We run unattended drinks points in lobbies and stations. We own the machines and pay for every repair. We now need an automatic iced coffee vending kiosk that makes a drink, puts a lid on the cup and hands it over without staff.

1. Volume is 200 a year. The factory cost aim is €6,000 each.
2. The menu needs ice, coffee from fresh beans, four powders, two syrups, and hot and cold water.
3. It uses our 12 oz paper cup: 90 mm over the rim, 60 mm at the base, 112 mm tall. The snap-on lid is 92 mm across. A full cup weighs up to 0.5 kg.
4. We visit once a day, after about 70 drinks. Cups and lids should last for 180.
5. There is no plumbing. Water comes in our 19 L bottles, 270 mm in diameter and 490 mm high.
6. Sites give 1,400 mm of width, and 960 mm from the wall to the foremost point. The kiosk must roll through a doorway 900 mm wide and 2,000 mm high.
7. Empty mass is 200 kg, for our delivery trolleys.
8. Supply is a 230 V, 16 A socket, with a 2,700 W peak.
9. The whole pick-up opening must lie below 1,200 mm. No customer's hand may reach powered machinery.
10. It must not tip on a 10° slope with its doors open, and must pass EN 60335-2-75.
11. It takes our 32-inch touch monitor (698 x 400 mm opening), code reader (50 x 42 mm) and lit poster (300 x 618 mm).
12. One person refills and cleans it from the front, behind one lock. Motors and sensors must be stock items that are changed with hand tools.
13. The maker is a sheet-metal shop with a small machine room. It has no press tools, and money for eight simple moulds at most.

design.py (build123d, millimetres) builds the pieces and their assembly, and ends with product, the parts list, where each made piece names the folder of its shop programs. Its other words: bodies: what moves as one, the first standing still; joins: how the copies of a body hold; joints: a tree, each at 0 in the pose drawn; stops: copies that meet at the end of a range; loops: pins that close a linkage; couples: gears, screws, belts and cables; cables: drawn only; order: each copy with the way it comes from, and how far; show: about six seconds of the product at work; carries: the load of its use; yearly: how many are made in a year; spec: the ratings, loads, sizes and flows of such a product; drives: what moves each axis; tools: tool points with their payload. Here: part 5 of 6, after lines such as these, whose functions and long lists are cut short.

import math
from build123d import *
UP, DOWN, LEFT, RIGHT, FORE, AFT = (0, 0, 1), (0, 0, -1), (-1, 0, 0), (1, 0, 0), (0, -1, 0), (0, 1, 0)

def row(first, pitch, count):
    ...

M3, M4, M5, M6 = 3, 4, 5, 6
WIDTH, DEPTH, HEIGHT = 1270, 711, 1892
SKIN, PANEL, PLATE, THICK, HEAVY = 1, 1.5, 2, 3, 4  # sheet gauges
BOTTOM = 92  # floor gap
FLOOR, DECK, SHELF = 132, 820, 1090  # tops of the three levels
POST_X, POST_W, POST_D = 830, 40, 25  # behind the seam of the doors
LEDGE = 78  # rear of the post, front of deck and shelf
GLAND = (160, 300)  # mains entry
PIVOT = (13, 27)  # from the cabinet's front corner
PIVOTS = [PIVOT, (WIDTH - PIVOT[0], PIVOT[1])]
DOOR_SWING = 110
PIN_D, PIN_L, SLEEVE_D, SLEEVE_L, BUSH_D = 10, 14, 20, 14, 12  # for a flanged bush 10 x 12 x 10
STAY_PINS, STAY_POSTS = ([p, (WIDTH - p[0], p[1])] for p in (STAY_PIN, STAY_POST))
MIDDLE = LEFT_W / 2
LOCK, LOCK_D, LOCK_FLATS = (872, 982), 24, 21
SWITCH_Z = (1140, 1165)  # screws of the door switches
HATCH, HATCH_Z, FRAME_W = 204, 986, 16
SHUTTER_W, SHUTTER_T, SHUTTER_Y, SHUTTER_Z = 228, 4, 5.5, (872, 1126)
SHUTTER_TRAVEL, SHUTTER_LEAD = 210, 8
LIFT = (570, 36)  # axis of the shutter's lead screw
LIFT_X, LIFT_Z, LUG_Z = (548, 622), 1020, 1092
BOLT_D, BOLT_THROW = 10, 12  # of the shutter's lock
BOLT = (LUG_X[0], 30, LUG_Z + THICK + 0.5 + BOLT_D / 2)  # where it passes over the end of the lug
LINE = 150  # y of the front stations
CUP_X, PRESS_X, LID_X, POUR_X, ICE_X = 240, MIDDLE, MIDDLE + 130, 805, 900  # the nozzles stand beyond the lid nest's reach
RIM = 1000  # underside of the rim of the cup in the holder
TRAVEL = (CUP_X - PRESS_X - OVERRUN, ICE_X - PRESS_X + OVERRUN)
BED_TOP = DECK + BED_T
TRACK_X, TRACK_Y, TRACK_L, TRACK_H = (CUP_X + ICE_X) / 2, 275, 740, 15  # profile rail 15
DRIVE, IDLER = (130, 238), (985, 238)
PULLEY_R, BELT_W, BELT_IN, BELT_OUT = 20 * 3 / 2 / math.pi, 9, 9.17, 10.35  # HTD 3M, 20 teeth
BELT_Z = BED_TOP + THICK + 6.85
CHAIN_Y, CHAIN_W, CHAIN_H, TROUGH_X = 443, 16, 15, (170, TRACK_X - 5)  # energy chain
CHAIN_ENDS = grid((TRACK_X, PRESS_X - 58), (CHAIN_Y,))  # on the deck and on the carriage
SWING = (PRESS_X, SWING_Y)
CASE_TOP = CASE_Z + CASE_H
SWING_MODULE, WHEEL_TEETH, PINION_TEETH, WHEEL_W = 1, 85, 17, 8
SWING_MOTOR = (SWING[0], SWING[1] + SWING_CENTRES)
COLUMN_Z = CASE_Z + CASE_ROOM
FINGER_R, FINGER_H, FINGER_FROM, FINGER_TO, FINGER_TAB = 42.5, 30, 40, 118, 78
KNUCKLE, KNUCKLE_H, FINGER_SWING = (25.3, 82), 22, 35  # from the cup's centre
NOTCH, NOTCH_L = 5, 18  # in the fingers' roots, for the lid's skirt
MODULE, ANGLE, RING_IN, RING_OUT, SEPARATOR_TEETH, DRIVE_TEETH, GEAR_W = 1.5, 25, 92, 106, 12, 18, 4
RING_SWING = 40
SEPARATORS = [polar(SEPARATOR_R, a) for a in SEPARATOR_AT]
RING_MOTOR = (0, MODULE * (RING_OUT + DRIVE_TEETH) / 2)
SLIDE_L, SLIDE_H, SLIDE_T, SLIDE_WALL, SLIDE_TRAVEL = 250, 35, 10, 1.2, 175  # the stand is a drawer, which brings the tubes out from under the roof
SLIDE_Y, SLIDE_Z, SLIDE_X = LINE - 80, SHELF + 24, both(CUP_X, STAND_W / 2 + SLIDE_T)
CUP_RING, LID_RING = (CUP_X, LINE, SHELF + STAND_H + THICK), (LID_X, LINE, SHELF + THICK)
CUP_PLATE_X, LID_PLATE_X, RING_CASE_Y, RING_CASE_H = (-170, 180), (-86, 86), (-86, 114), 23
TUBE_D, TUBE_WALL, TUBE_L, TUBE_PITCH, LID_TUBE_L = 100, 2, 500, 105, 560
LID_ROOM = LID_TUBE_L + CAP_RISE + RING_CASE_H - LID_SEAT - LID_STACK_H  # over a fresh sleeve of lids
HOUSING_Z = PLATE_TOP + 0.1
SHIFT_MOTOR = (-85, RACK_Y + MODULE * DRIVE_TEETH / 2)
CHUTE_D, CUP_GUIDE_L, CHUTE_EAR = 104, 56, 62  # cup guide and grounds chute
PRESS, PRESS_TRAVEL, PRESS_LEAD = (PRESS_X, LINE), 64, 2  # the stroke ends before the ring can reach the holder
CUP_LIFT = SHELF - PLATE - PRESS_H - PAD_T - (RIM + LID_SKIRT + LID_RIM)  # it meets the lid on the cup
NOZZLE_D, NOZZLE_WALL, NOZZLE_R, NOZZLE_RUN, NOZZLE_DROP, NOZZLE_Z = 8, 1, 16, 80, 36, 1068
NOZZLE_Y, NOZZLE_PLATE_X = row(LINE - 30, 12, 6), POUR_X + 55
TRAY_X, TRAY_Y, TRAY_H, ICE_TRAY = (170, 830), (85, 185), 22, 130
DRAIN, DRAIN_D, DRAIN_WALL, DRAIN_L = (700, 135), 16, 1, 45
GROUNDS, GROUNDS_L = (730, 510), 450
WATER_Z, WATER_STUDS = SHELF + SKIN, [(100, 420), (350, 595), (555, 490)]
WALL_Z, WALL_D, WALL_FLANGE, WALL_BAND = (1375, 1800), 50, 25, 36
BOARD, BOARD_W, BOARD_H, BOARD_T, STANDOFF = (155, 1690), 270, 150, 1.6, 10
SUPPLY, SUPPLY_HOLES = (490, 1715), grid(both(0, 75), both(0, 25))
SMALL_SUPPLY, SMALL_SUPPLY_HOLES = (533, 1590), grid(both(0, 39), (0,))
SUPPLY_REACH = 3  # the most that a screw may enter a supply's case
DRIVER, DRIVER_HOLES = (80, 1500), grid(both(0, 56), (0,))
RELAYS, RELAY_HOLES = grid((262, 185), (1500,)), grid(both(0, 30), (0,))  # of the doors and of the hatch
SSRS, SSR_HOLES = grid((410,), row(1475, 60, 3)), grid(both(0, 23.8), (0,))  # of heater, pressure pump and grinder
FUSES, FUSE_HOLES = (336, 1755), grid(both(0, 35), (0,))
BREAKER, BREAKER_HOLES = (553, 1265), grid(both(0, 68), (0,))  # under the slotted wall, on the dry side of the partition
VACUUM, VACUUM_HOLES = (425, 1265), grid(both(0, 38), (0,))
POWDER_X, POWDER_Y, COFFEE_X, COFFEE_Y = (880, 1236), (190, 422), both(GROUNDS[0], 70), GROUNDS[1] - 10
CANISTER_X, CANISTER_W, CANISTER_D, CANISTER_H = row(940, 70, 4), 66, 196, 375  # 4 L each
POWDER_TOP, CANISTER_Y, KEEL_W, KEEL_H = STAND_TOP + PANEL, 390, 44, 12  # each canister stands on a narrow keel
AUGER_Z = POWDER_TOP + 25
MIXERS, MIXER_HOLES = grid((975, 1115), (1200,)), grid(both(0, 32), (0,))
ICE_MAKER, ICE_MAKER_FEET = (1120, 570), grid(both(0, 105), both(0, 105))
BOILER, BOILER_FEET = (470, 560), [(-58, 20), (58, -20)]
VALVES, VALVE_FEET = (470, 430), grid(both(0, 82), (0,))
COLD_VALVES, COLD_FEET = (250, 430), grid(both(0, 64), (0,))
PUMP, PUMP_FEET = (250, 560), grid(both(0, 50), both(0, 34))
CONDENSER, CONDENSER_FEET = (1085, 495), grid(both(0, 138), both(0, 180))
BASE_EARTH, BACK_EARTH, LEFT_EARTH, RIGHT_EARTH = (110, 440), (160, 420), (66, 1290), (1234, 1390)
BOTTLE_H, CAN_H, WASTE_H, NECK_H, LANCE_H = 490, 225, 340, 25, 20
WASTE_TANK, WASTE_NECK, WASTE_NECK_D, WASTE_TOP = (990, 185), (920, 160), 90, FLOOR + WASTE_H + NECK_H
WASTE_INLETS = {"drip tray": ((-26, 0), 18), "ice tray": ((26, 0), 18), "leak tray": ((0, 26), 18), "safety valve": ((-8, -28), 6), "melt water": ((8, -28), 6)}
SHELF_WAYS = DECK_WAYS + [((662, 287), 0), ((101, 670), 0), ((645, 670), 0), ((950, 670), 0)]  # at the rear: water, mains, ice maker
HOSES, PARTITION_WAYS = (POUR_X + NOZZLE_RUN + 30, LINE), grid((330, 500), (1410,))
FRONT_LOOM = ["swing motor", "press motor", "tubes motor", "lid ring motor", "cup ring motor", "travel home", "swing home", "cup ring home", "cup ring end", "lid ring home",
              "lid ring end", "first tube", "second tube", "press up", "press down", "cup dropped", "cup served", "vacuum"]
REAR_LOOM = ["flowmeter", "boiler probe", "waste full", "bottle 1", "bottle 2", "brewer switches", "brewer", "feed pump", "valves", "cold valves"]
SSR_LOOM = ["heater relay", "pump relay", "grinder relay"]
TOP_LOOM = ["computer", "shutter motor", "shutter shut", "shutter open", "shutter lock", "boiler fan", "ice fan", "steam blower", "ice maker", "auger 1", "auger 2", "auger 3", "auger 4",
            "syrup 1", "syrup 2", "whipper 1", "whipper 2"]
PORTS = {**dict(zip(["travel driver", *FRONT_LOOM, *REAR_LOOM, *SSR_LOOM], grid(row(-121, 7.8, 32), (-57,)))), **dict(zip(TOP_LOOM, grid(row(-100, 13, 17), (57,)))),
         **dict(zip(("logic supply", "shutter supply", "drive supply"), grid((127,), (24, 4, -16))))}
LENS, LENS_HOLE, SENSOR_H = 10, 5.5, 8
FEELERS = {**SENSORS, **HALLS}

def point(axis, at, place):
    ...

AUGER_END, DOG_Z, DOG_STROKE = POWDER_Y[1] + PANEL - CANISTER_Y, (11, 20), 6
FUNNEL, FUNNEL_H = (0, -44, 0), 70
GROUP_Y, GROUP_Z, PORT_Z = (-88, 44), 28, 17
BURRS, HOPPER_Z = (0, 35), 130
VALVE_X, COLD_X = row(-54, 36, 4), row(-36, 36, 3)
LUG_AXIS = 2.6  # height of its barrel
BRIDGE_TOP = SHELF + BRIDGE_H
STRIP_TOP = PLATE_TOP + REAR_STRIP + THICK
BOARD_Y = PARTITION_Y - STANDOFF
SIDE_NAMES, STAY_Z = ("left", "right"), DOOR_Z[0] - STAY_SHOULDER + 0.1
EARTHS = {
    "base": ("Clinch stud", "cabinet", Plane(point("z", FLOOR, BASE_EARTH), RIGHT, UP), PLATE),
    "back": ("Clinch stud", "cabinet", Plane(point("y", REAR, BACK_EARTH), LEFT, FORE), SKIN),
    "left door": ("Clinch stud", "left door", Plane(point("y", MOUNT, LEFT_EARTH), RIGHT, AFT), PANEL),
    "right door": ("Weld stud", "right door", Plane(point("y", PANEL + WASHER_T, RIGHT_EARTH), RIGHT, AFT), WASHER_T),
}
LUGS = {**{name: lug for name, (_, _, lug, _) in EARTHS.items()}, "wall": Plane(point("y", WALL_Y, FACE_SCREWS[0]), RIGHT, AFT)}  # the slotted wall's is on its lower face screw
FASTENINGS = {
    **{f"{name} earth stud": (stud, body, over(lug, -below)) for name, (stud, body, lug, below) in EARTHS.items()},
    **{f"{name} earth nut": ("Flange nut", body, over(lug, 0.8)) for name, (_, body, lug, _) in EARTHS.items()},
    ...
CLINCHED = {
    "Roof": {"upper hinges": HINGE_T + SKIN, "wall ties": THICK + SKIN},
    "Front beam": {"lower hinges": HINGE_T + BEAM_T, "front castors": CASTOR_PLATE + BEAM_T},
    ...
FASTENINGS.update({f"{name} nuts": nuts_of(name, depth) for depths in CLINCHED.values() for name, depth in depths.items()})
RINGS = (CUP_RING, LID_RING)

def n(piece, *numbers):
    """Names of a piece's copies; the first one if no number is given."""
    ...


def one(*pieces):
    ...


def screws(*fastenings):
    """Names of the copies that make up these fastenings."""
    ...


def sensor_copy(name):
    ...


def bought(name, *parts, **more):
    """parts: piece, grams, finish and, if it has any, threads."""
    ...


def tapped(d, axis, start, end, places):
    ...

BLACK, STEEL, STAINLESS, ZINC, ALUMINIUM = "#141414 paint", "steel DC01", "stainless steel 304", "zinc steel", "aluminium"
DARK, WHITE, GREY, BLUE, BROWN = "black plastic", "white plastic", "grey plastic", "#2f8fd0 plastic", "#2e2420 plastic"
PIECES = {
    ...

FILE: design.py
    **bought("belt clamp plate HTD 3M, 9 mm", ("Belt jaw", 9, ALUMINIUM), material="aluminium 6061-T6"),
    **bought("self-closing spring hinge 22 x 68 with end stops, stainless", ("Fixed hinge leaf", 14, "stainless steel"), ("Moving hinge leaf", 7, "stainless steel"), material=STAINLESS),

    **bought("paper cup 12 oz", ("Cup", 10, WHITE), material="card", prop=True),
    **bought("cup lid 90", ("Lid", 4, BROWN), material="PP", prop=True),
    **bought("sleeve of 40 paper cups 12 oz", ("Cup stack", 400, WHITE), material="card", prop=True),
    **bought("sleeve of 30 cup lids 90", ("Lid stack", 120, BROWN), material="PP", prop=True),
    **bought("push-on tube cap 100", ("Tube cap", 36, DARK), material="LDPE"),
    **bought("vending powder canister 4 L with auger, lid and spout", ("Canister", 420, "#e8ecec plastic"), ("Canister lid", 45, WHITE), ("Canister spout", 18, WHITE), ("Auger", 25, WHITE), material="PP"),
    **bought("spring-loaded dog coupling for vending canisters, D bore 6, stroke 6, 4 N", ("Coupling hub", 3, WHITE), ("Coupling dog", 3, WHITE), material="acetal (POM)"),
    **bought("vending mixer with steam trap and whipper motor, 24 V 25 W, 9500 rpm", ("Mixer motor", 210, DARK), ("Mixer bowl", 48, GREY), ("Steam trap", 22, GREY), ("Whipper", 30, WHITE)),
    **bought("vending steam extractor with two inlets and a dust drawer, 24 V 6 W, 15 m3/h", ("Steam blower", 260, DARK)),
    **bought("peristaltic pump 24 V 5 W, 100 ml/min", ("Syrup pump", 110, WHITE)),
    **bought("espresso brewing unit 7 to 14 g with latched pull-out group, gear motor 24 V 30 W, and switches at fill and brew", ("Brewer", 1200, DARK), ("Brew group", 1000, DARK)),
    **bought("flat-burr grinder 64 mm, 230 V 250 W, with thermal cut-out", ("Grinder", 2900, "dark grey paint")),
    **bought("bean hopper for 1.8 kg with shut-off slide and lid", ("Bean hopper", 420, "clear"), ("Hopper lid", 90, DARK)),
    **bought("auger ice maker 2 kg/h, 230 V 90 W, with 3.5 kg bin, gate and controller", ("Ice maker", 9500, "stainless steel"), ("Ice bin", 2500, GREY)),
    **bought("refrigeration condensing unit R290, 230 V 380 W", ("Condensing unit", 14500, "black paint")),
    **bought("espresso boiler 0.8 L, 230 V 1800 W, with thermostat, thermal fuse and safety valve", ("Boiler", 1250, "stainless steel")),
    **bought("manifold of four solenoid valves, 24 V 10 W, 16 bar", ("Valve block", 820, "brass")),
    **bought("manifold of three solenoid valves, 24 V 10 W, 16 bar", ("Cold valve block", 620, "brass")),
    **bought("vibration pump 230 V 50 Hz 48 W, 15 bar, with thermal cut-out, on rubber mounts", ("Pressure pump", 560, "#b0301e plastic")),
    **bought("turbine flowmeter, Hall output", ("Flowmeter", 60, WHITE)),
    **bought("water filter cartridge 10 inch with head and stand", ("Water filter", 900, WHITE)),
    **bought("diaphragm pump with pressure switch, 24 V 20 W, 2 L/min", ("Feed pump", 480, DARK)),
    **bought("water bottle 19 L", ("Water bottle", 760, "#a9cbe8 plastic"), material="PC"),
    **bought("bottle cap with stainless dip tube 8 x 500 and float switch", ("Water lance", 115, "stainless steel"), material=STAINLESS),
    **bought("can cap with stainless dip tube 6 x 225", ("Syrup lance", 60, "stainless steel"), material=STAINLESS),
    **bought("syrup can 2.5 L", ("Syrup can", 130, WHITE), material="HDPE"),
    **bought("waste water can 18 L", ("Waste tank", 820, GREY), material="HDPE"),
    **bought("tank cap 90 with five hose ports and float switch, 24 V 0.5 A", ("Waste cap", 55, GREY)),
    **bought("waste bin 12 L", ("Grounds bin", 540, GREY), material="PP"),

    **bought("enclosed residual-current breaker 230 V 16 A 30 mA with mains switch and filter", ("Breaker box", 720, GREY)),
    **bought("enclosed power supply 24 V 350 W, 14.6 A", ("Power supply", 760, ALUMINIUM, *tapped(M4, "y", 0, -SUPPLY_REACH - 0.5, SUPPLY_HOLES))),
    **bought("enclosed power supply 12 V 100 W, 8.5 A", ("Screen supply", 340, ALUMINIUM, *tapped(M3, "y", 0, -SUPPLY_REACH - 0.5, SMALL_SUPPLY_HOLES))),
    **bought("stepper driver 20 to 50 V, 4.2 A", ("Stepper driver", 230, "black paint")),
    **bought("two-pole power relay 30 A, coil 24 V", ("Interlock relay", 90, DARK)),
    **bought("solid state relay 230 V 25 A", ("Heater relay", 95, DARK)),
    **bought("solid state relay 230 V 10 A, random turn-on, with snubber", ("Load relay", 95, DARK)),
    **bought("covered block of eight mini blade fuses, 32 V", ("Fuse block", 70, DARK)),
    **bought("covered terminal strip, 10 ways, 250 V 25 A", ("Terminal strip", 85, DARK)),
}


# ======== The product: bodies, joins and joints ========

def carried(body):
    """The fasteners and sensors of a body."""
    return screws(*[name for name, (_, on, _) in FASTENINGS.items() if on == body]) + [sensor_copy(name) for name, (*_, on) in FEELERS.items() if on == body]


FOUR, RING_NAMES = row(1, 1, 4), ("cup", "lid")
SEPARATOR_COPIES = n("Separator", *FOUR) + n("Lid separator", *FOUR)

MOVING = {
    "left door": one("Left door", "Stile cover", "Door plate", "Stay block", "Door lip", "Screen chassis", "Screen glass", "Code reader", "Computer", "Hatch frame", "Shutter stop", "Lift bracket", "Shutter motor", "Bay sill")
    + [copy for piece in ("Door stile", "Pivot sleeve", "Pivot bush", "Door rib", "Shutter guide", "Bay cheek") for copy in n(piece, 1, 2)] + n("Earth lug", 3)
    + n("Pivot plate", 1, 3) + one("Stay gusset", "Seal rail", "Side seal", "Shutter lock"),
    "right door": one("Right door", "Poster pane", "Light panel", "Lock housing", "Lock nut", "Earth washer") + n("Pivot sleeve", 3, 4) + n("Pivot bush", 3, 4) + n("Stile cover", 2) + n("Door stile", 3, 4)
    + n("Stay block", 2) + n("Earth lug", 4) + n("Pivot plate", 2, 4) + n("Stay gusset", 2) + n("Seal rail", 2) + n("Side seal", 2),
    **{f"{side} stay": n("Door stay", k) for k, side in enumerate(SIDE_NAMES, 1)},
    "lock": one("Lock handle", "Lock cam"),
    "shutter": one("Shutter", "Shutter tab", "Shutter lug", "Pane strip", "Shutter nut"),
    "bolt": one("Shutter bolt"),
    "shutter screw": one("Shutter lead screw"),
    "carriage": one("Saddle", "Rail carriage", "Belt block", "Belt jaw", "Gear case", "Column", "Swing motor", "Chain driver", "Nest bracket", "Lid nest") + n("Chain end", 2) + n("Bearing outer ring", 1, 2),
    "travel rotor": one("Travel motor shaft", "Pulley"),
    "idler": one("Idler"),
    "swing rotor": one("Swing motor shaft", "Swing pinion"),
    "arm": one("Arm", "Swing shaft", "Bearing spacer", "Key", "Swing wheel", "Wheel washer", "Finger", "Fixed hinge leaf") + n("Bearing inner ring", 1, 2),
    "cup": one("Cup", "Lid"),
    "finger": n("Finger", 2) + one("Moving hinge leaf"),
    "drawer": one("Cup stand", "Stand face", "Cup chute", "Cup floor", "Dispenser plate", "Front strip", "Rear strip") + n("Slide runner", 1, 2) + n("Gear motor", 1, 3) + n("Cup", 2),
    "brew group": one("Brew group"),
    "tubes": one("Tube housing", "Cup stack") + n("Cup tube", 1, 2),
    "press": one("Crosshead", "Press nut", "Press ring", "Press pad") + n("Press rod", 1, 2) + n("Suction cup", 1, 2),
    "press screw": one("Press lead screw"),
    "lids": one("Lid stack"),
    **{f"{name} ring": n("Ring gear", k) + n("Ring magnet", k) for k, name in enumerate(RING_NAMES, 1)},
    **{f"{name} pinion": n("Gear motor shaft", k) + n("Drive pinion", k) for k, name in enumerate((*RING_NAMES, "tubes"), 1)},
    **{f"separator {k}": [copy] for k, copy in enumerate(SEPARATOR_COPIES, 1)},
    **{f"auger {k}": n("Auger", k) + n("Auger motor shaft", k) + n("Coupling hub", k) for k in FOUR},
    **{f"dog {k}": n("Coupling dog", k) for k in FOUR},
    **{f"whipper {k}": n("Whipper", k) for k in (1, 2)},
}


def joined(how, copy, *others):
    return [[other, copy, how] for other in others]


def nuts_in(piece):
    return [f"{name} nuts" for name in CLINCHED[piece]]


SIDES = one("Left side", "Right side")
# Lapped sheets are spot welded, studs are welded by capacitor discharge, the other steel seams by MAG (long ones in stitches), and stainless by TIG.
JOINS = [
    *joined("weld", "Base pan-1", *SIDES, *one("Front beam", "Rear beam"), "Shelf rail-3", "Post-1"),
    *joined("weld", "Front beam-1", *n("Stay block", 3, 4)),
    *joined("weld", "Deck-1", *SIDES, "Shelf rail-1", "Post-1", "Chain trough-1"),
    *joined("weld", "Shelf-1", *SIDES, "Shelf rail-2", "Post-1", "Partition-1"),
    *joined("weld", "Roof-1", *SIDES, "Post-1", "Partition-1"),
    *[join for k, side in enumerate(SIDES, 1) for join in joined("weld", side, f"Grip pocket-{k}", *n("Back angle", k, k + 2))],
    *[join for piece in CLINCHED for join in joined("press", f"{piece}-1", *screws(*nuts_in(piece)))],
    *joined("press", "Door plate-1", *screws("door studs", "guide studs", "lock studs", "left door earth stud")),
    *joined("press", "Pane strip-1", *screws("pane studs")), *joined("press", "Deck-1", *screws("chute studs")), *joined("press", "Leak tray-1", *screws("unit studs", "tray studs")),
    *joined("press", "Base pan-1", *screws("base earth stud")), *joined("press", "Back panel-1", *screws("back earth stud")),
    ["Door seal-1", "Base pan-1", "glue"], ["Door seal-2", "Roof-1", "glue"], ["Bay lamp-1", "Shelf-1", "glue"],
    *joined("glue", "Back panel-1", *n("Vent screen", 1, 2, 3), "Exhaust spigot-1"), *joined("clamp", "Slotted wall-1", *n("Notch trim", 1, 2, 3), "Long notch trim-1"),
    *[join for k, door, stile in ((1, "Left door-1", "Door stile-1"), (2, "Right door-1", "Door stile-4")) for join in (
        *joined("weld", f"Pivot plate-{k}", door, stile, f"Pivot sleeve-{2 * k - 1}"), *joined("weld", f"Pivot plate-{k + 2}", door, stile, f"Pivot sleeve-{2 * k}"),
        *joined("weld", f"Stay gusset-{k}", door, f"Stay block-{k}"), [f"Seal rail-{k}", stile, "weld"], [f"Side seal-{k}", f"Seal rail-{k}", "glue"])],
    *[[f"Hinge pin-{k}", f"Hinge plate-{k}", "weld"] for k in FOUR],
    *[[f"Pivot bush-{k}", f"Pivot sleeve-{k}", "press"] for k in FOUR],
    *joined("weld", "Left door-1", *n("Pivot sleeve", 1, 2), *n("Door rib", 1, 2), *n("Door stile", 1, 2), *one("Door plate", "Stay block")),
    ["Door lip-1", "Door stile-2", "weld"], *joined("weld", "Stile cover-1", "Door stile-2", "Door lip-1"), ["Stile cover-2", "Door stile-3", "weld"], ["Shutter stop-1", "Door plate-1", "weld"],
    *joined("weld", "Right door-1", *n("Pivot sleeve", 3, 4), *n("Door stile", 3, 4), "Stay block-2", *screws("poster studs", "right door earth stud")),
    ["Hatch frame-1", "Left door-1", "glue"], ["Shutter tab-1", "Shutter-1", "glue"], ["Press pad-1", "Press ring-1", "glue"], ["Lid chute-1", "Lid floor-1", "glue"],
    *joined("weld", "Bay sill-1", *n("Bay cheek", 1, 2)),
    ["Wall band-1", "Slotted wall-1", "weld"], ["Finger-1", "Arm-1", "weld"], ["Finger-2", "Moving hinge leaf-1", "weld"],
    *[[f"Bearing outer ring-{k}", "Column-1", "press"] for k in (1, 2)],
    *[[f"Drive pinion-{k}", f"Gear motor shaft-{k}", "press"] for k in (1, 2, 3)],
    *[[f"Coupling hub-{k}", f"Auger motor shaft-{k}", "press"] for k in FOUR],
    *[[f"Ring magnet-{k}", f"Ring gear-{k}", "press"] for k in (1, 2)],
    *joined("weld", "Cup stand-1", "Cup chute-1", "Stand face-1"),
    ["Cup guide-1", "Chute flange-1", "weld"], ["Grounds chute-1", "Chute flange-2", "weld"], ["Ice chute-1", "Ice flange-1", "weld"],
    ["Drain-1", "Drip tray-1", "weld"], ["Drain-2", "Ice tray-1", "weld"], ["Drain-3", "Leak tray-1", "weld"],
    *joined("weld", "Nozzle plate-1", *n("Nozzle", *row(1, 1, len(NOZZLE_Y)))),
    *joined("rests", "Deck-1", "Drip tray-1", "Ice tray-1"), ["Grille-1", "Drip tray-1", "rests"],
    *joined("rests", "Tube housing-1", *n("Cup tube", 1, 2)), ["Lid tube-1", "Lid housing-1", "rests"], ["Tube cap-1", "Lid tube-1", "rests"],
    ["Lid-1", "Cup-1", "snap"], ["Bean hopper-1", "Grinder-1", "rests"], ["Waste cap-1", "Waste tank-1", "rests"],
    *joined("rests", "Powder panel-1", *n("Canister", *FOUR)),
    *[[f"{lance}-{k}", f"{vessel}-{k}", "rests"] for lance, vessel in (("Water lance", "Water bottle"), ("Syrup lance", "Syrup can")) for k in (1, 2)],
    *joined("rests", "Base pan-1", *n("Water bottle", 1, 2), *n("Syrup can", 1, 2), "Waste tank-1", "Grounds bin-1"),
]


def hinge(name, at, axis=UP, on="cabinet", moves=None, **more):
    return {"name": name, "type": "hinge", "on": on, "moves": moves or name, "at": at, "axis": axis, **more}


def slide(name, at, axis, ends, on="cabinet", moves=None, **more):
    return {"name": name, "type": "slide", "on": on, "moves": moves or name, "at": at, "axis": axis, "range": ends, **more}


def shifted(ring, place):
    return (ring[0] + place[0], ring[1] + place[1], ring[2])


RING_BODIES, DOORS_OPEN = ("drawer", "cabinet"), {"lock": 90, "right door": 105, "left door": 105}
JOINTS = [
    slide("travel", (PRESS_X, TRACK_Y, BED_TOP + TRACK_H), RIGHT, TRAVEL, moves="carriage"),
    hinge("travel rotor", (*DRIVE, BELT_Z)),
    hinge("idler", (*IDLER, BELT_Z)),
    hinge("swing", (*SWING, COLUMN_Z), on="carriage", moves="arm", range=(0, 180)),
    hinge("swing rotor", (*SWING_MOTOR, CASE_TOP), on="carriage"),
    hinge("finger", (PRESS_X + KNUCKLE[0], LINE + KNUCKLE[1], RIM - FINGER_H), on="arm", range=(0, FINGER_SWING), after={"cup": NOTCH}, holds_by=one("Fixed hinge leaf", "Moving hinge leaf")),
    slide("cup", (*PRESS, RIM), UP, (0, CUP_LIFT), on="arm", holds_by="hand"),  # the customer lifts it a little, and draws it out past the sprung finger
    slide("drawer", (CUP_X, LINE, SLIDE_Z), FORE, (0, SLIDE_TRAVEL), after=DOORS_OPEN, holds_by=one("Slide rail", "Slide runner")),
    *[hinge(f"{name} ring", ring, on=on, range=(0, RING_SWING)) for name, ring, on in zip(RING_NAMES, RINGS, RING_BODIES)],
    *[hinge(f"{name} pinion", shifted(ring, RING_MOTOR), on=on) for name, ring, on in zip(RING_NAMES, RINGS, RING_BODIES)],
    *[hinge(f"separator {k + 1}", shifted(RINGS[k // 4], SEPARATORS[k % 4]), on=RING_BODIES[k // 4]) for k in range(len(SEPARATOR_COPIES))],
    slide("tubes", (CUP_X, LINE, HOUSING_Z), LEFT, (0, TUBE_PITCH), on="drawer"),
    hinge("tubes pinion", shifted((CUP_X, LINE, STRIP_TOP), SHIFT_MOTOR), on="drawer"),
    slide("lids", LID_RING, UP, (0, LID_ROOM), holds_by="load"),  # the sleeve lies loose in its tube: the wedges lift it, and it falls back
    slide("press", (*PRESS, SHELF), DOWN, (0, PRESS_TRAVEL)),
    hinge("press screw", (*PRESS, BRIDGE_TOP)),
    *[hinge(f"auger {k}", (x, POWDER_Y[1], AUGER_Z), AFT) for k, x in enumerate(CANISTER_X, 1)],
    *[slide(f"dog {k}", (x, POWDER_Y[1], AUGER_Z), AFT, (0, DOG_STROKE), on=f"auger {k}", holds_by=n("Coupling hub", k) + n("Coupling dog", k)) for k, x in enumerate(CANISTER_X, 1)],
    slide("brew group", (*GROUNDS, SHELF + GROUP_Z), FORE, (0, 300), comes_out=True, holds_by=one("Brewer", "Brew group")),
    *[hinge(f"whipper {k}", (x, POWDER_Y[0], z), AFT) for k, (x, z) in enumerate(MIXERS, 1)],
    hinge("right door", (*PIVOTS[1], BOTTOM), range=(0, DOOR_SWING), after={"lock": 90}, holds_by="hand"),
    hinge("left door", (*PIVOTS[0], BOTTOM), DOWN, range=(0, DOOR_SWING), after={"lock": 90, "right door": 90}, holds_by="hand"),
    *[hinge(f"{side} stay", (*p, STAY_Z), on=f"{side} door") for side, p in zip(SIDE_NAMES, STAY_PINS)],
    hinge("lock", point("y", 0, LOCK), AFT, on="right door", range=(0, 90), holds_by=one("Lock housing", "Lock handle")),
    slide("shutter", (MIDDLE, SHUTTER_Y, HATCH_Z), UP, (0, SHUTTER_TRAVEL), on="left door", after={"bolt": BOLT_THROW}),
    slide("bolt", BOLT, LEFT, (0, BOLT_THROW), on="left door"),
    hinge("shutter screw", (*LIFT, LIFT_Z), on="left door"),
]

LOOPS = [{"between": [f"{side} stay", "cabinet"], "type": "slot", "at": (*post, STAY_Z), "axis": UP, "along": tuple((Vector(post) - Vector(pin)).normalized())}
         for side, pin, post in zip(SIDE_NAMES, STAY_PINS, STAY_POSTS)]

STOPS = [{"joint": joint, "at": at, "between": between} for joint, at, between in [
    *[("travel", end, ["Rail carriage-1", buffer]) for end, buffer in zip(TRAVEL, screws("travel buffers"))],
    *[("tubes", end, one("Tube housing", "Dispenser plate")) for end in (0, TUBE_PITCH)],
    *[("drawer", end, one("Slide runner", "Slide rail")) for end in (0, SLIDE_TRAVEL)],
    *[(f"{name} ring", end, [f"Ring gear-{k}", f"{name.title()} floor-1"]) for k, name in enumerate(RING_NAMES, 1) for end in (0, RING_SWING)],
    *[(f"dog {k}", end, n("Coupling dog", k) + n("Coupling hub", k)) for k in FOUR for end in (0, DOG_STROKE)],
    *[("bolt", end, one("Shutter bolt", "Shutter lock")) for end in (0, BOLT_THROW)],
    ("lids", 0, ["Lid stack-1", "Lid-2"]), ("lids", LID_ROOM, one("Lid stack", "Tube cap")),
    ("press", 0, one("Press ring", "Shelf")), ("press", PRESS_TRAVEL, one("Crosshead", "Guide block")),
    ("shutter", 0, one("Shutter", "Shutter stop")), ("shutter", SHUTTER_TRAVEL, one("Shutter lug") + screws("shutter buffer")),
    *[("lock", end, one("Lock handle", "Lock housing")) for end in (0, 90)],
    ("finger", FINGER_SWING, one("Moving hinge leaf", "Fixed hinge leaf")), ("cup", 0, one("Cup", "Finger")), ("cup", CUP_LIFT, one("Lid", "Press pad")),
    *[(f"{side} door", 0, one(f"{side.title()} door", "Door seal")) for side in SIDE_NAMES],
    *[(f"{side} door", DOOR_SWING, n("Door stay", k) + screws(f"{side} stay post")) for k, side in enumerate(SIDE_NAMES, 1)],
]]


def couple(follows, drive, ratio, between, **more):
    return {"follows": follows, "drive": drive, "ratio": ratio, "between": between, **more}


COUPLES = [
    couple("travel rotor", "travel", -math.degrees(1 / PULLEY_R), one("Pulley", "Belt jaw"), belt="Belt-1"),
    {"follows": "idler", "drive": "travel rotor", "between": one("Idler", "Pulley"), "belt": "Belt-1"},
    couple("swing rotor", "swing", -WHEEL_TEETH / PINION_TEETH, one("Swing pinion", "Swing wheel")),
    *[couple(f"{name} pinion", f"{name} ring", -RING_OUT / DRIVE_TEETH, n("Drive pinion", k) + n("Ring gear", k)) for k, name in enumerate(RING_NAMES, 1)],
    *[couple(f"separator {k + 1}", f"{RING_NAMES[k // 4]} ring", RING_IN / SEPARATOR_TEETH, [copy] + n("Ring gear", k // 4 + 1)) for k, copy in enumerate(SEPARATOR_COPIES)],
    couple("tubes pinion", "tubes", -math.degrees(2 / (MODULE * DRIVE_TEETH)), ["Drive pinion-3", "Tube housing-1"]),
    couple("press screw", "press", 360 / PRESS_LEAD, one("Press lead screw", "Press nut"), unit=True),
    couple("shutter screw", "shutter", -360 / SHUTTER_LEAD, one("Shutter lead screw", "Shutter nut"), unit=True),
]

DRIVES = [{"joint": joint, "by": by, "rated": rated, "peak": peak, "speed": speed} for joint, by, rated, peak, speed in [
    ("travel", one("Travel motor", "Travel motor shaft"), 60, 120, 200),
    ("swing", one("Swing motor", "Swing motor shaft"), 2, 2.6, 60),
    *[(f"{name} ring", n("Gear motor", k) + n("Gear motor shaft", k), 2.5, 2.8, 25) for k, name in enumerate(RING_NAMES, 1)],
    ("tubes", n("Gear motor", 3) + n("Gear motor shaft", 3), 33, 36, 30),
    ("press", one("Press motor", "Press lead screw"), 80, 120, 25),  # limited by its driver's current, to spare cup and arm
    ("shutter", one("Shutter motor", "Shutter lead screw"), 25, 30, 100),  # likewise, so that it stalls on a hand
    ("bolt", one("Shutter lock", "Shutter bolt"), 6, 6, 200),
    *[(f"auger {k}", n("Auger motor", k) + n("Auger motor shaft", k), 0.18, 0.3, 600) for k in FOUR],
    *[(f"whipper {k}", n("Mixer motor", k) + n("Whipper", k), 0.018, 0.06, 57000) for k in (1, 2)],
]]


# ======== The product: order of assembly ========

def put(copies, way=None, travel=60, **more):
    return [{"put": copies, **({"from": way, "travel": travel} if way else {}), **more}]


def carry(copies, *path, **more):
    return [{"put": copies, "path": path, **more}]


def fasten(*fastenings, travel=40, via=()):
    """One step for each way that the screws of these fastenings face; via: their way into the cabinet."""
    steps = []
    for name in fastenings:
        ways = [way for _, way in FASTENINGS[name][2]]
        for way in dict.fromkeys(ways):
            these = [copy for copy, faces in zip(screws(name), ways) if faces == way]
            steps += carry(these, [travel * c for c in way], *via) if via else put(these, way, travel)
    return steps


def with_nuts(piece, *more):
    """A sheet as a group, with its clinch nuts pressed in."""
    return group(piece.lower(), put(one(piece)), fasten(*nuts_in(piece), travel=10), *more)


def earth(name):
    k = list(EARTHS).index(name) + 1
    return put(n("Earth lug", k), FASTENINGS[f"{name} earth nut"][2][0][1], 20) + fasten(f"{name} earth nut", travel=20)


def fit_sensors(*names):
    return [step for name in names for step in put([sensor_copy(name)], FEELERS[name][1], 15) + fasten(name, travel=20)]


def group(name, *steps):
    return [{"group": name, "steps": [step for several in steps for step in several]}]


def up(height):
    return (0, 0, height)


def aside(distance):
    return (distance, 0, 0)


TO_FRONT, TO_REAR = (0, -DEPTH, 0), (0, DEPTH, 0)
COVERED = screws("track")[3]  # under the carriage until that is pushed along

CARCASS = [
    put(one("Base pan")), fasten(*nuts_in("Base pan")), put(screws("base earth stud"), DOWN),
    with_nuts("Front beam", put(n("Stay block", 3, 4), UP)), with_nuts("Rear beam"), put(["@front beam", "@rear beam", "Shelf rail-3"], DOWN),
    group("left side", put(one("Left side")), put(n("Grip pocket", 1) + n("Back angle", 1, 3), RIGHT)), put(["@left side"], LEFT),
    with_nuts("Deck", put(screws("chute studs") + one("Chain trough"), UP), put(n("Shelf rail", 1), DOWN)), put(["@deck"], RIGHT),
    with_nuts("Shelf", put(n("Shelf rail", 2), DOWN)), put(["@shelf"], RIGHT),
    group("right side", put(one("Right side")), put(n("Grip pocket", 2) + n("Back angle", 2, 4), LEFT)), put(["@right side"], RIGHT),
    put(one("Post"), FORE), with_nuts("Partition"), put(["@partition"], UP, 820),
    with_nuts("Roof"), put(["@roof"], UP),
    *[put(n("Levelling castor", k) + n("Levelling castor wheel", k) + n("Levelling castor foot", k), DOWN) for k in FOUR],
    *[put(n("Swivel castor", k) + n("Swivel castor wheel", k), DOWN) for k in (1, 2)], fasten("front castors", "rear castors", travel=100),
    put(n("Door seal", 1, 2) + one("Bay lamp"), FORE, 100), put(n("Door switch", 1, 2), FORE, 100), fasten("door switches"),
    put(n("Cable trim", *row(1, 1, len(SHELF_WAYS))) + n("Deck trim", 1, 2) + one("Hose trim") + n("Partition trim", 1, 2), in_place="threaded"),  # pushed on along the edge
]

ELECTRICS = [
    fasten("standoffs"), put(one("Control board"), FORE, 400), fasten("board"),
    put(one("Power supply", "Screen supply", "Stepper driver", "Heater relay", "Terminal strip", "Fuse block", "Breaker box", "Vacuum unit") + n("Interlock relay", 1, 2) + n("Load relay", 1, 2), FORE, 400),
    fasten("supply washers", "supply", "small supply"), fasten("electrics", travel=120, via=[aside(20), TO_FRONT]),
    group("slotted wall", put(one("Slotted wall")), put(one("Wall band"), FORE), fasten("face screws"), put(n("Earth lug", 5), AFT, 20), fasten("face nuts"),
          put(n("Notch trim", 1, 2, 3) + one("Long notch trim"), in_place="threaded")),
    carry(["@slotted wall"], (0, -2, 0), aside(6), (0, -WALL_D, 0), aside(14), TO_FRONT), fasten("slotted wall"),
    carry([sensor_copy("travel home")], up(-40), TO_FRONT), fasten("travel home"), fit_sensors("cup dropped", "cup served"),
]

CARRIER = [
    group("travel motor", put(one("Travel motor", "Travel motor shaft")), put(one("Pulley"), UP), fasten("pulley")),
    group("tensioner", put(one("Tensioner")), put(one("Idler", "Idler stud"), UP), fasten("idler")),
    group("saddle", put(one("Saddle")), put(one("Belt block"), DOWN), fasten("belt block")),
    group("travel", put(one("Bed")), put(one("Profile rail", "Rail carriage"), UP), put([copy for copy in screws("track") if copy != COVERED], UP),
          put([COVERED], UP, aside={"Rail carriage-1": aside(60)}), put(n("Travel stop", 1, 2), UP), fasten("travel stops"), fasten("travel buffers", travel=8),
          put(["@travel motor"], DOWN), fasten("travel motor", travel=70), put(["@tensioner"], UP), put(one("Belt"), in_place="wound"), fasten("tensioner"),
          put(["@saddle"], UP), fasten("saddle"), carry(one("Belt jaw"), (0, -4, 0), aside(80), up(60)), fasten("belt jaw")),
    carry(["@travel"], up(60), TO_REAR), fasten("bed washers", "bed"), carry(one("Rail cover"), up(60), TO_REAR), fasten("rail cover"),
    group("swing motor", put(one("Swing motor", "Swing motor shaft")), put(one("Swing pinion"), DOWN), fasten("swing pinion")),
    group("column", put(one("Column")), put(n("Bearing outer ring", 1) + n("Bearing inner ring", 1), DOWN), put(one("Bearing spacer"), UP, 110),
          put(n("Bearing outer ring", 2) + n("Bearing inner ring", 2), UP), put(one("Swing shaft"), UP, 130), put(one("Key"), AFT)),
    group("finger", put(one("Fixed hinge leaf", "Moving hinge leaf")), put(n("Finger", 2), LEFT)),
    group("arm", put(one("Arm")), put(n("Finger", 1), LEFT), put(["@finger"], RIGHT), fasten("finger hinge")),
    group("swing", put(one("Gear case")), put(["@swing motor"], UP), fasten("swing motor"), put(["@column"], UP), fasten("column", travel=120),
          put(one("Swing wheel"), DOWN), put(one("Wheel washer"), DOWN), fasten("swing wheel"), fit_sensors("swing home"), put(["@arm"], UP), fasten("arm")),
    carry(["@swing"], up(15), TO_REAR), carry(one("Chain driver"), TO_REAR), fasten("gear case", "chain driver", travel=55, via=[TO_REAR]),
    carry(n("Chain end", 1, 2), up(5), TO_REAR), fasten("fixed chain end", "moving chain end"),
    with_nuts("Nest bracket", put(one("Lid nest"), UP), fasten("lid nest")), carry(["@nest bracket"], up(15), aside(-30), TO_REAR), fasten("nest washers", "nest bracket"),
]


def ring_unit(k):
    name = RING_NAMES[k - 1]
    return (put(one(f"{name.title()} floor")) + fasten(*nuts_in("Cup floor") * (name == "cup")) + put(n("Gear motor", k) + n("Gear motor shaft", k), DOWN) + fasten(f"{name} ring motor") + put(n("Drive pinion", k), UP)
            + put([f"@{name} ring"], UP) + put(SEPARATOR_COPIES[4 * k - 4:4 * k], UP) + fit_sensors(f"{name} ring home", f"{name} ring end"))


def drawer_slide(k):
    out, inward = (LEFT, RIGHT)[::3 - 2 * k]
    runner_screws, rail_screws = (screws(name)[2 * k - 2:2 * k] for name in ("slide runners", "slide rails"))
    return (group(f"slide {k}", put(n("Slide angle", k)), put(n("Slide rail", k) + n("Slide runner", k), inward), put(rail_screws, inward))
            + put([f"@slide {k}"], out) + put(runner_screws, out))


STATIONS = [
    group("nozzles", put(one("Nozzle plate")), put(n("Nozzle", *row(1, 1, len(NOZZLE_Y))), LEFT)), carry(["@nozzles"], up(-30), aside(-105), TO_FRONT), fasten("nozzles"),
    *[group(name, put(one(name.capitalize())), put(n("Drain", k), DOWN)) for k, name in enumerate(("drip tray", "ice tray"), 1)],
    carry(["@drip tray"], up(DRAIN_L), aside(-25), TO_FRONT), carry(["@ice tray"], up(DRAIN_L), TO_REAR), carry(one("Grille"), up(TRAY_H), TO_FRONT),
    put(one("Guide block"), FORE, 200), fasten("guide block"),
    group("ram", put(one("Crosshead")), put(n("Press rod", 1, 2), DOWN), fasten("press rods")),
    group("press", put(one("Press bridge")), fasten(*nuts_in("Press bridge"), travel=10), put(one("Press motor", "Press lead screw", "Press nut"), UP, 110), fasten("press motor", travel=120), put(["@ram"], DOWN, 100),
          fasten("press nut", travel=100), fit_sensors("press up", "press down")),
    carry(["@press"], up(35), TO_FRONT), fasten("press bridge"),
    group("press ring", put(one("Press ring")), put(one("Press pad"), DOWN)), carry(["@press ring"], up(-30), TO_FRONT),
    *[put(n("Suction cup screw", k) + n("Suction cup", k), DOWN, 40) for k in (1, 2)],
    *[group(f"{name} ring", put(n("Ring gear", k)), put(n("Ring magnet", k), DOWN, 10)) for k, name in enumerate(RING_NAMES, 1)],
    group("lid unit", ring_unit(2), put(one("Lid chute"), DOWN), put(one("Lid housing"), UP), fasten("lid housing", travel=70), put(n("Lid", 2), UP), put(one("Lid stack"), UP),
          put(one("Lid tube"), UP, 240), put(one("Tube cap"), UP)),
    carry(["@lid unit"], up(65), TO_FRONT), fasten("lid floor"),
    group("cup guide", put(n("Chute flange", 1)), put(one("Cup guide"), DOWN)), carry(["@cup guide"], up(CUP_GUIDE_L), TO_FRONT), fasten("cup guide"),
    group("rear strip", put(one("Rear strip")), put(n("Gear motor", 3) + n("Gear motor shaft", 3), UP), fasten("shift motor"), put(n("Drive pinion", 3), DOWN),
          fit_sensors("first tube", "second tube")),
    group("cup unit", ring_unit(1), put(one("Dispenser plate"), UP), fasten("dispenser plate"), put(one("Tube housing"), UP), put(one("Front strip") + ["@rear strip"], UP, 100),
          fasten("front strip", "rear strip", travel=100), put(one("Cup stack"), UP, 100), put(n("Cup tube", 2), UP, 280)),
    group("drawer", put(one("Cup stand")), put(one("Cup chute"), DOWN, 160), put(one("Stand face"), FORE), drawer_slide(1), drawer_slide(2),
          put(["@cup unit"], UP), fasten("cup floor", travel=170), put(n("Cup", 2), UP, 220), put(n("Cup tube", 1), UP)),
    carry(["@drawer"], up(1), TO_FRONT), fasten("slide angles"),
    carry(n("Cup", 1), up(58), TO_FRONT), carry(one("Lid"), up(8), TO_FRONT),
]

INGREDIENTS = [
    carry(one("Steam blower"), up(1), TO_FRONT), fasten("blower"),
    carry(n("Stand cheek", 1), up(2), TO_FRONT), carry(n("Stand cheek", 3), up(2), aside(-20), TO_FRONT), fasten("powder cheeks"),
    group("powder panel", put(one("Powder panel")), *[put(n("Auger motor", k) + n("Auger motor shaft", k), AFT) for k in FOUR], fasten("auger motors"),
          *[put(n("Coupling hub", k) + n("Coupling dog", k), FORE) for k in FOUR], carry(one("Canister comb"), up(1), (0, -250, 0)), fasten("comb"),
          *[put([f"{piece}-{k}" for piece in ("Mixer motor", "Mixer bowl", "Steam trap", "Whipper")], FORE, 80) for k in (1, 2)], put(n("Syrup pump", 1, 2), FORE), fasten("mixers and pumps")),
    carry(["@powder panel"], up(1), TO_FRONT), fasten("powder panel"),
    *[put([f"{piece}-{k}" for piece in ("Canister", "Canister lid", "Canister spout", "Auger")], FORE, 400, turn={"at": (0, CANISTER_Y, POWDER_TOP), "axis": LEFT, "angle": 1}) for k in FOUR],
    carry(one("Brewer", "Brew group"), up(2), TO_REAR), fasten("brewer"), carry(n("Stand cheek", 2, 4), up(2), TO_REAR), fasten("coffee cheeks"), put(one("Grinder plate"), AFT, 350), fasten("grinder plate"),
    carry(one("Grinder"), up(20), TO_REAR), fasten("grinder"), carry(one("Bean hopper", "Hopper lid"), up(22), (0, -365, 0), aside(-20), TO_FRONT),
    group("grounds chute", put(n("Chute flange", 2)), put(one("Grounds chute"), DOWN, 280)), carry(["@grounds chute"], up(-330), TO_FRONT), fasten("chute nuts"),
    group("ice chute", put(one("Ice flange")), put(one("Ice chute"), DOWN, 250)), carry(["@ice chute"], up(60), TO_REAR), fasten("ice chute"),
    put(one("Ice maker", "Ice bin"), AFT, 300), fasten("ice maker"),
    group("water", put(one("Leak tray")), put(screws("unit studs") + n("Drain", 3), DOWN), put(screws("tray studs"), UP),
          put(one("Valve block", "Cold valve block", "Boiler", "Pressure pump", "Flowmeter"), UP), fasten("unit nuts", travel=200)),
    carry(["@water"], up(DRAIN_L + 5), TO_REAR), fasten("tray nuts", travel=60, via=[TO_REAR]),
    earth("base"), put(one("Condensing unit", "Water filter", "Feed pump"), AFT, 450), fasten("base units", travel=80),
    put(one("Grounds bin"), FORE, DEPTH), put(one("Waste tank"), FORE, 420), carry(one("Waste cap"), up(130), TO_FRONT),
    *[group(f"{drink} {k}", put(n(f"{drink} {vessel}", k)), put(n(f"{drink} lance", k), UP, BOTTLE_H)) + put([f"@{drink} {k}"], FORE, 420)
      for drink, vessel in (("Water", "bottle"), ("Syrup", "can")) for k in (2, 1)],
]


def hinge_edge(k):
    """What is welded into the hinged edge of a door, its bushes and its seal."""
    low, high = 2 * k - 1, 2 * k
    return (put(n("Pivot sleeve", low, high) + n("Stay gusset", k), AFT) + put(n("Pivot plate", k, k + 2), AFT) + put(n("Seal rail", k), AFT)
            + put(n("Pivot bush", low), DOWN) + put(n("Pivot bush", high), UP) + put(n("Side seal", k), AFT))


DOORS = [
    group("pane strip", put(one("Pane strip")), put(screws("pane studs"), FORE, 30)),
    group("shutter", put(one("Shutter")), put(["Shutter tab-1", "@pane strip"], FORE), put(one("Shutter lug"), AFT), fasten("pane nuts"),
          put(n("Shutter guide", 1), LEFT), put(n("Shutter guide", 2), RIGHT)),
    group("bay", put(one("Bay sill")), put(n("Bay cheek", 1), LEFT), put(n("Bay cheek", 2), RIGHT)),
    group("door plate", put(one("Door plate")), put(screws("door studs", "guide studs", "lock studs", "left door earth stud"), FORE, 30), put(one("Shutter stop"), AFT)),
    with_nuts("Lift bracket"),
    group("left door", put(one("Left door")), put(n("Door rib", 1, 2) + n("Door stile", 1, 2) + ["Stay block-1", "@door plate"], AFT), put(one("Door lip"), AFT), put(n("Stile cover", 1), AFT), hinge_edge(1),
          earth("left door"), put(one("Hatch frame"), FORE), put(["@lift bracket"] + one("Code reader", "Computer"), AFT), fit_sensors("shutter shut", "shutter open"),
          put(one("Screen chassis", "Screen glass"), AFT), fasten("door nuts", travel=60),
          fasten("shutter buffer"), put(["@shutter"], AFT), put(["@bay"], AFT), fasten("guide nuts", travel=70), put(one("Shutter lock", "Shutter bolt"), AFT, 80), fasten("lock nuts", travel=80),
          carry(one("Shutter motor", "Shutter lead screw", "Shutter nut"), up(-305), (0, 100, 0)), fasten("shutter motor", "shutter nut")),
    group("right door", put(one("Right door")), put(n("Door stile", 3, 4) + n("Stay block", 2), AFT), put(n("Stile cover", 2), AFT), fasten("poster studs", "right door earth stud"), hinge_edge(2),
          put(one("Earth washer"), AFT), earth("right door"), put(one("Poster pane"), AFT), put(one("Light panel"), AFT), fasten("poster nuts"), put(one("Lock housing", "Lock handle"), FORE, 90), put(one("Lock nut"), AFT, 90)),
    *[group(f"hinge {k}", put(n("Hinge plate", k)), put(n("Hinge pin", k), UP if k % 2 else DOWN)) for k in FOUR],
    put(["@hinge 1", "@hinge 3"], DOWN), fasten("lower hinges"),
    carry(["@left door"], up(PIN_L + 2), TO_FRONT, turn={"at": (*PIVOT, 0), "axis": DOWN, "angle": 90}), carry(["@right door"], up(PIN_L + 2), TO_FRONT),
    put(["@hinge 2", "@hinge 4"], UP), fasten("upper hinges"), put(one("Lock cam"), AFT, DEPTH), fasten("lock cam"),
    put(n("Door stay", 1, 2), DOWN, 20), fasten(*[f"{side} stay {end}" for side in SIDE_NAMES for end in ("pin", "post")], travel=20),
    group("back", put(one("Back panel")), put(screws("back earth stud"), AFT), earth("back"), put(n("Fan screen", 1, 2) + n("Vent screen", 1, 2, 3) + one("Exhaust spigot"), FORE),
          put(n("Fan", 1, 2), FORE), fasten("fans", "fan nuts"), put(one("Cable gland"), FORE), put(one("Gland nut"), AFT)),
    put(["@back"], AFT), fasten("back"), put(n("Wall tie", 1, 2), UP), fasten("wall ties"),
]


# ======== The product: cables and hoses ========
# They are tied to the panels every 150 mm and end in keyed plugs or clamps; ties, plugs and clamps aren't drawn

def to(**coordinates):
    return coordinates


def run(d, start, *moves, body="cabinet"):
    """Points and directions of a cable that goes straight from corner to corner. A move gives the coordinates that change."""
    corners = [Vector(start)]
    for move in moves:
        corners.append(Vector(*{**dict(zip("xyz", corners[-1])), **move}.values()))
    ways = [(b - a).normalized() for a, b in zip(corners, corners[1:]) if (b - a).length]
    corners = [corners[0]] + [b for a, b in zip(corners, corners[1:]) if (b - a).length]
    points = [(corners[0], ways[0])]
    for corner, a, b in zip(corners[1:], ways, ways[1:]):
        tangent = BEND * d * math.tan(math.radians(a.get_angle(b) / 2))
        points += [(corner - a * tangent, a), (corner + b * tangent, b)]
    return [[body, *[[round(c, 3) for c in v] for v in pair]] for pair in points + [(corners[-1], ways[-1])]]


def cable(d, start, *moves, finish="black rubber", body="cabinet", then=None):
    """then: the body, start and moves of its far part, which it reaches by a free loop."""
    return {"d": d, "finish": finish, "through": run(d, start, *moves, body=body) + (run(d, *then[1:], body=then[0]) if then else [])}


def hose(d, start, *moves, finish="#e6e2d8 rubber"):
    return cable(d, start, *moves, finish=finish)


def plug(name):
    """Where a cable leaves the control board."""
    u, v = PORTS[name]
    return (BOARD[0] + u, BOARD_Y - BOARD_T, BOARD[1] + v)


def lane(name, loom):
    """A cable's place in its loom, six abreast."""
    return [5 * k for k in divmod(loom.index(name), 6)[::-1]]


def at_sensor(name, stand_off=25):
    """The point that a sensor's lead rises to, and its root."""
    at, way, along, _ = FEELERS[name]
    root = Vector(at) + (Vector(way) - Vector(along)) * SENSOR_H
    return root + Vector(way) * stand_off, root


def to_sensor(name, aslant=False):
    """From the loom along x, then y, to an upright sensor's lead."""
    over, root = at_sensor(name)
    return to(x=over.X, y=over.Y) if aslant else to(x=over.X), to(y=over.Y), to(z=root.Z)


BEND, LANE_Y, LOOM_X, LOOM_Z, REAR_X, TOP_Z, WAY_Z = 3.1, 290, 308, 1560, 345, 1822, PARTITION_WAYS[0][1]
RISER_X, RIGHT_RISER, MAINS_RISER, POWDER_RISER, RISER_Y, OVER_SLIDES = 50, 645, 642, 832, 670, 1142
DOOR_LOOP_X, DOOR_LOOP_Y = row(40, 5, 5), row(235, 6, 3)  # where the left door's cables drop in the cabinet
CHAIN_Z, CHAIN_BEND = (DECK + CHAIN_H / 2, CASE_TOP + THICK + CHAIN_H / 2), 270
MAINS, EARTH, CAN = "grey rubber", "#7fb52a rubber", 65  # CAN: from a gear motor's shaft to its terminals


def front(name, d, z, *moves, then=None):
    """From the board down behind the dispensers to the height z."""
    a, b = lane(name, FRONT_LOOM)
    return cable(d, plug(name), to(y=LANE_Y + b), to(z=LOOM_Z + a), to(x=LOOM_X + a), to(z=z), *moves, then=then)


def rear(name, d, *moves):
    """From the board through the partition."""
    a, b = lane(name, REAR_LOOM)
    return cable(d, plug(name), to(y=LANE_Y + 15 - b), to(z=LOOM_Z - 32 + a), to(x=REAR_X + a), to(z=WAY_Z - b), *moves)


def top(name, d, *moves, then=None):
    """From the board out over the slotted wall."""
    a, b = lane(name, TOP_LOOM)
    return cable(d, plug(name), to(y=LANE_Y + b), to(z=TOP_Z + a), *moves, then=then)


def drawer_cable(name, d, *moves):
    """Hangs from the slotted wall in a loop 300 long, which pays out as the drawer opens."""
    x, z = LOOM_X + 25 + lane(name, FRONT_LOOM)[0], 1180
    return front(name, d, z, then=("drawer", (x, LINE + RING_CASE_Y[1] + 5, z), *moves))


def carriage_cable(name, d, k, *moves):
    """Down to the deck and through the energy chain."""
    y = CHAIN_Y + 2 - 5 * k
    return front(name, d, OVER_SLIDES, to(x=RISER_X + 6 * k), to(z=CHAIN_Z[0]), to(y=CHAIN_Y + 35 + 5 * k), to(x=CHAIN_ENDS[0][0] + 50 + 5 * k), to(y=y), to(x=CHAIN_BEND),
                 then=("carriage", (CHAIN_BEND, y, CHAIN_Z[1]), *moves))


def door_loop(k, *moves):
    """The two halves of the loop that hangs at the left door's pivots, from behind the sliding tube housing and inboard of the side's flange."""
    return (to(x=DOOR_LOOP_X[k % 3], y=DOOR_LOOP_Y[k // 3]), to(z=1230)), ("left door", (31 + 5 * k, 28, 1230), to(z=1305 - 5 * k), *moves)


def door_cable(name, d, k, *moves):
    fixed, moving = door_loop(k, *moves)
    return top(name, d, *fixed, then=moving)


def fused(k, d, *moves, then=None):
    """From the fuse block out over the slotted wall."""
    return cable(d, (FUSES[0] - 18 + 12 * k, 316, FUSES[1] + 20), to(z=TOP_Z + 28 + 5 * k), *moves, then=then)


def interlock(k, *moves, then=None):
    """From a relay's coil out over the slotted wall."""
    return cable(4, (RELAYS[k][0] + 6, 308, 1518), to(z=1600 + 6 * k), to(x=302 - 6 * k), to(z=TOP_Z + 36), *moves, then=then)


def nozzle(k):
    return to(x=HOSES[0], y=NOZZLE_Y[k]), to(z=NOZZLE_Z), to(x=POUR_X + NOZZLE_RUN)


def under_hatch(k):
    """Down behind the shutter's lock."""
    return to(x=268 + 5 * k, y=46), to(z=840 - 6 * k), to(x=320, y=28)


def at_lug(name):
    return LUGS[name].from_local_coords((0, 20, LUG_AXIS))

OUTLETS = [(COLD_VALVES[0] + x, COLD_VALVES[1] - 28, SHELF + PORT_Z) for x in COLD_X] + [(VALVES[0] + x, VALVES[1] - 28, SHELF + PORT_Z) for x in VALVE_X]


def water(k, *moves):
    """From a valve, cold ones first. The hoses run low over the shelf, so that the brew group slides out over them."""
    return hose(6, OUTLETS[k], to(y=341 + 7 * k), *moves)


def to_mixer(k, hot):
    x, z = MIXERS[k]
    inlet = POWDER_Y[0] + FUNNEL[1] - 4 + 8 * hot
    round_the_first = [to(y=88 + 7 * hot), to(x=1047 - 7 * hot)] * k
    return to(x=870 - 12 * k + 6 * hot), to(z=z + FUNNEL_H - 6), *round_the_first, to(y=inlet), to(x=x - 41)


def to_waste(name, z):
    """Falls to the height z over its port in the waste tank's cap, and through it."""
    u, v = WASTE_INLETS[name][0]
    return to(x=WASTE_NECK[0] + u, y=WASTE_NECK[1] + v, z=z), to(z=WASTE_TOP)


PRESS_SENSOR_ROOTS = {name: at_sensor(name)[1] for name in ("press up", "press down")}
LOCK_TOP = BOLT[2] + 17
LOCK_LOOP = door_loop(7, to(x=256), to(z=LOCK_TOP))

# Supply rails
#   230 V 16 A: gland, breaker box (the mains switch), terminal strip. Three-core cables feed both supplies, the ice maker with its condensing unit
#       (470 W) and, through the door relay's first pole and a solid state relay each, boiler (1800 W), pressure pump (48 W) and grinder (250 W).
#       Base pan, back panel, slotted wall and both doors have an earth wire each.
#   24 V 14.6 A: power supply. "logic supply" (fused on the board; it makes the 5 V) is always on. The rest goes through the fuse block:
#       1 A: both door switches, then the door relay's coil. An open door stops everything, unless the fitter pulls the plungers out to their service position.
#       3 A: door relay's second pole, then "shutter supply" (shutter motor and lock) and, through the lock's two contacts, the hatch relay's coil.
#       10 A and 4 A: the hatch relay's poles, then "drive supply" and the stepper driver. Carrier, press, dispensers, valves and the inputs of the
#       solid state relays thus have power only while the shutter is down and bolted. Travel and swing are homed again after each sale.
#   12 V 8.5 A: screen supply and fuse block, for the screen (4.6 A, fuse 7.5), computer (1.3 A, 3), light panel (1.2 A, 2) and bay lamp (0.3 A, 1).
# Drivers and inputs; each cable is named after its plug on the control board, where every switched plug has a fuse of its own
#   travel motor, 2.8 A: stepper driver, 4.2 A, stepped and enabled over "travel driver"
#   swing, press and shutter motors: a DRV8825 module each, set to 1.5, 0.4 and 0.25 A, each with its own enable
#   tubes, cup ring and lid ring motors, limited to 0.43 A, and brewer, 1.9 A: a DRV8871 bridge each, 3.6 A
#   whippers, 1.1 A and 3.7 A at the start, feed pump, 0.8 A: an IRLZ44N each; the whippers have 10 A plugs
#   augers, valves, ice gate, ice maker's enable, syrup pumps, vacuum pump and vent, shutter lock, up to 0.5 A, and the solid state relays: a DMN6075S each, 2 A
#   both fans and the steam blower, 0.25 A: straight from the logic supply
#   ten reflex sensors, four Hall switches and the flowmeter: NPN inputs; vacuum switch, the brewer's two switches and three floats: contact inputs.
#       A full waste tank or empty bottles stop the sales and the ice maker.
#   boiler probe: analogue input; computer: RS-232; code reader: the computer's USB
# Plugs: leads without 24 V end in JST PH: floats and boiler probe 2-way, brewer switches 3-way, travel driver 4-way, computer 5-way.
#   Fans and blower, which are always live, have Micro-Fit 3.0, the whippers JST VH, and the rest JST XH; a spare sixth way keys the vacuum unit against the valves.
CABLES = [
    # mains and earth; they pass the shelf in a way of their own, and rise above the water units before they turn to the breaker
    cable(9, (GLAND[0], DEPTH + 70, GLAND[1]), to(y=650), to(x=MAINS_RISER, y=RISER_Y + 10), to(z=1350), to(y=300), to(z=1290), to(x=BREAKER[0] + 60)),
    cable(8, (BREAKER[0], 320, BREAKER[1] + 75), to(z=1468), finish=MAINS),
    cable(3, (BREAKER[0] + 60, 315, 1250), to(x=MAINS_RISER + 9), to(z=1350), to(y=RISER_Y + 2), to(z=FLOOR + 40), to(x=BASE_EARTH[0]), to(y=520), to(y=490, z=at_lug("base").Z),
          to(y=at_lug("base").Y), finish=EARTH),
    cable(3, (BREAKER[0] + 60, 315, 1240), to(x=MAINS_RISER + 14), to(z=1350), to(y=RISER_Y + 14), to(z=385), to(x=240), to(x=BACK_EARTH[0], y=at_lug("back").Y), to(z=at_lug("back").Z), finish=EARTH),
    cable(3, (570, 320, 1468), to(z=1439), to(x=DOOR_LOOP_X[-1]), to(z=1335), to(y=DOOR_LOOP_Y[-1]), to(z=1230), finish=EARTH,
          then=("left door", (LEFT_EARTH[0], 20, 1230), to(z=1240), to(y=at_lug("left door").Y, z=1255), to(z=at_lug("left door").Z))),
    cable(3, (543, 316, 1468), to(z=WAY_Z + 8), to(y=365), to(z=TOP_Z + 34), to(x=RIGHT_EARTH[0]), to(y=110), to(z=1330), finish=EARTH,
          then=("right door", (RIGHT_EARTH[0], 12, 1330), to(z=1340), to(y=at_lug("right door").Y, z=1355), to(z=at_lug("right door").Z))),
    cable(3, (585, 320, 1468), to(z=1446), to(y=at_lug("wall").Y), to(x=at_lug("wall").X), to(z=at_lug("wall").Z), finish=EARTH),
    cable(6, (495, 322, 1492), to(z=1518), to(x=450), to(z=1636), to(x=391), to(z=1657.5), finish=MAINS),
    cable(6, (510, 320, 1492), to(z=1541.5), finish=MAINS),
    cable(6, (495, 320, 1468), to(z=1445), to(x=277), to(z=1482), finish=MAINS),
    cable(6, (277, 316, 1518), to(z=SSRS[1][1] + 12), to(x=SSRS[1][0] - 18.5), finish=MAINS),
    *[cable(6, (x + 10, 316, z + 22.5), to(z=z + 37.5), finish=MAINS) for x, z in SSRS[:2]],
    cable(7, (SSRS[0][0] + 18.5, 312, SSRS[0][1]), to(x=BOILER[0] - 18), to(z=WAY_Z), to(y=BOILER[1] + 10), to(z=WATER_Z + 190), finish=MAINS),
    cable(6, (SSRS[1][0] + 18.5, 312, SSRS[1][1]), to(x=459), to(z=WAY_Z - 10), to(y=500), to(x=PUMP[0]), to(y=PUMP[1]), to(z=WATER_Z + 76), finish=MAINS),
    cable(6, (SSRS[2][0] + 18.5, 312, SSRS[2][1]), to(x=465), to(z=WAY_Z + 10), to(y=620), to(x=GROUNDS[0]), to(z=1380), to(y=GROUNDS[1] + BURRS[1] + 31), finish=MAINS),
    cable(7, (525, 316, 1468), to(z=WAY_Z), to(y=650), to(x=845), to(z=1215), to(y=425), to(x=1110), to(y=ICE_MAKER[1] - 114), finish=MAINS),
    cable(7, (ICE_MAKER[0] - 85, 600, 1140), to(x=945), to(y=RISER_Y), to(z=420), to(y=410), to(x=CONDENSER[0]), to(z=FLOOR + 185), finish=MAINS),
    # 24 V and 12 V, their fuses and the interlocks
    cable(5, (391, 316, plug("logic supply")[2]), to(y=296), to(x=plug("logic supply")[0]), to(y=BOARD_Y - BOARD_T)),
    cable(6, (SUPPLY[0] - 107.5, 320, FUSES[1] - 12), to(x=FUSES[0] + 28)),
    cable(5, (477, 316, 1625), to(y=294), to(x=340), to(y=310, z=1690), to(z=FUSES[1] - 20)),
    *[cable(6, (FUSES[0] - 10 - 10 * k, 322, FUSES[1] - 20), to(z=1580 + 10 * k), to(x=x - 8), to(z=z + 18)) for k, (x, z) in enumerate(RELAYS)],
    *[cable(6, (x - 18, 298, z + 18), to(z=plug(name)[2]), to(x=plug(name)[0]), to(y=BOARD_Y - BOARD_T)) for name, (x, z) in zip(("shutter supply", "drive supply"), RELAYS)],
    cable(5, (RELAYS[1][0] - 24, 316, 1490), to(x=DRIVER[0] + 50)),
    cable(3, (RELAYS[0][0] - 24, 316, 1490), to(x=RELAYS[1][0] + 24)),
    interlock(0, to(x=POST_X - 24), to(y=65), to(z=SWITCH_Z[1] + 9)),
    cable(4, (POST_X - 24, LEDGE - 2, 1160), to(y=100), to(x=POST_X + 24), to(y=LEDGE - 2)),
    interlock(1, *LOCK_LOOP[0], then=LOCK_LOOP[1]),
    cable(4, plug("travel driver"), to(y=300), to(z=1538)),
    *[cable(3, plug(name), to(y=309), to(z=1612 - 4 * k), to(x=374 + 3 * k), to(z=z - 12), to(x=x - 18.5)) for k, (name, (x, z)) in enumerate(zip(SSR_LOOM, SSRS))],
    # motors and sensors of the carrier, and the energy chain
    cable(5, (75, 300, 1462), to(z=DECK - 50.5), to(y=DRIVE[1]), to(x=DRIVE[0] - 33.2)),
    front("travel home", 3, OVER_SLIDES + 8, to(x=RISER_X - 8, y=284), to(z=at_sensor("travel home")[0].Z), *to_sensor("travel home")),
    cable(12, (*CHAIN_ENDS[0], CHAIN_Z[0]), to(x=CHAIN_BEND), finish=DARK, then=("carriage", (CHAIN_BEND, CHAIN_Y, CHAIN_Z[1]), to(x=CHAIN_ENDS[1][0]))),
    carriage_cable("swing motor", 5, 0, to(x=PRESS_X), to(z=CASE_TOP + 42.5), to(y=SWING_MOTOR[1] + 26.15)),
    carriage_cable("swing home", 3, 1, to(x=398), to(z=CASE_TOP + 38), *to_sensor("swing home")),
    # of the dispensers and the press
    drawer_cable("tubes motor", 4, to(z=STRIP_TOP + 12.5), to(x=68), to(y=LINE + SHIFT_MOTOR[1]), to(x=CUP_X + SHIFT_MOTOR[0] - CAN)),
    drawer_cable("cup ring motor", 4, to(z=CUP_RING[2] - 15.5), to(y=LINE + RING_MOTOR[1]), to(x=CUP_X + CAN)),
    *[drawer_cable(name, 3, to(z=at_sensor(name)[0].Z), *to_sensor(name, True)) for name in ("cup ring home", "cup ring end", "first tube", "second tube")],
    front("lid ring motor", 4, OVER_SLIDES, to(x=RIGHT_RISER), to(z=SHELF - 12.5), to(y=LINE + RING_MOTOR[1]), to(x=LID_X + CAN)),
    *[front(name, 3, OVER_SLIDES + 4 * k, to(x=RIGHT_RISER + 7 + 4 * k), to(z=1045 - 4 * k), *to_sensor(name)) for k, name in enumerate(("lid ring home", "lid ring end"))],
    front("press motor", 5, BRIDGE_TOP + 34.5, to(x=PRESS_X), to(y=LINE + 26.15)),
    front("vacuum", 4, VACUUM[1] + 20, to(x=VACUUM[0] - 30)),
    *[front(name, 3, OVER_SLIDES, *to_sensor(name, name == "cup dropped")) for name in ("cup dropped", "cup served")],
    *[front(name, 3, max(root.Z, OVER_SLIDES + 8), to(x=376), to(y=root.Y - 14, z=root.Z), to(x=root.X), to(y=root.Y)) for name, root in PRESS_SENSOR_ROOTS.items()],
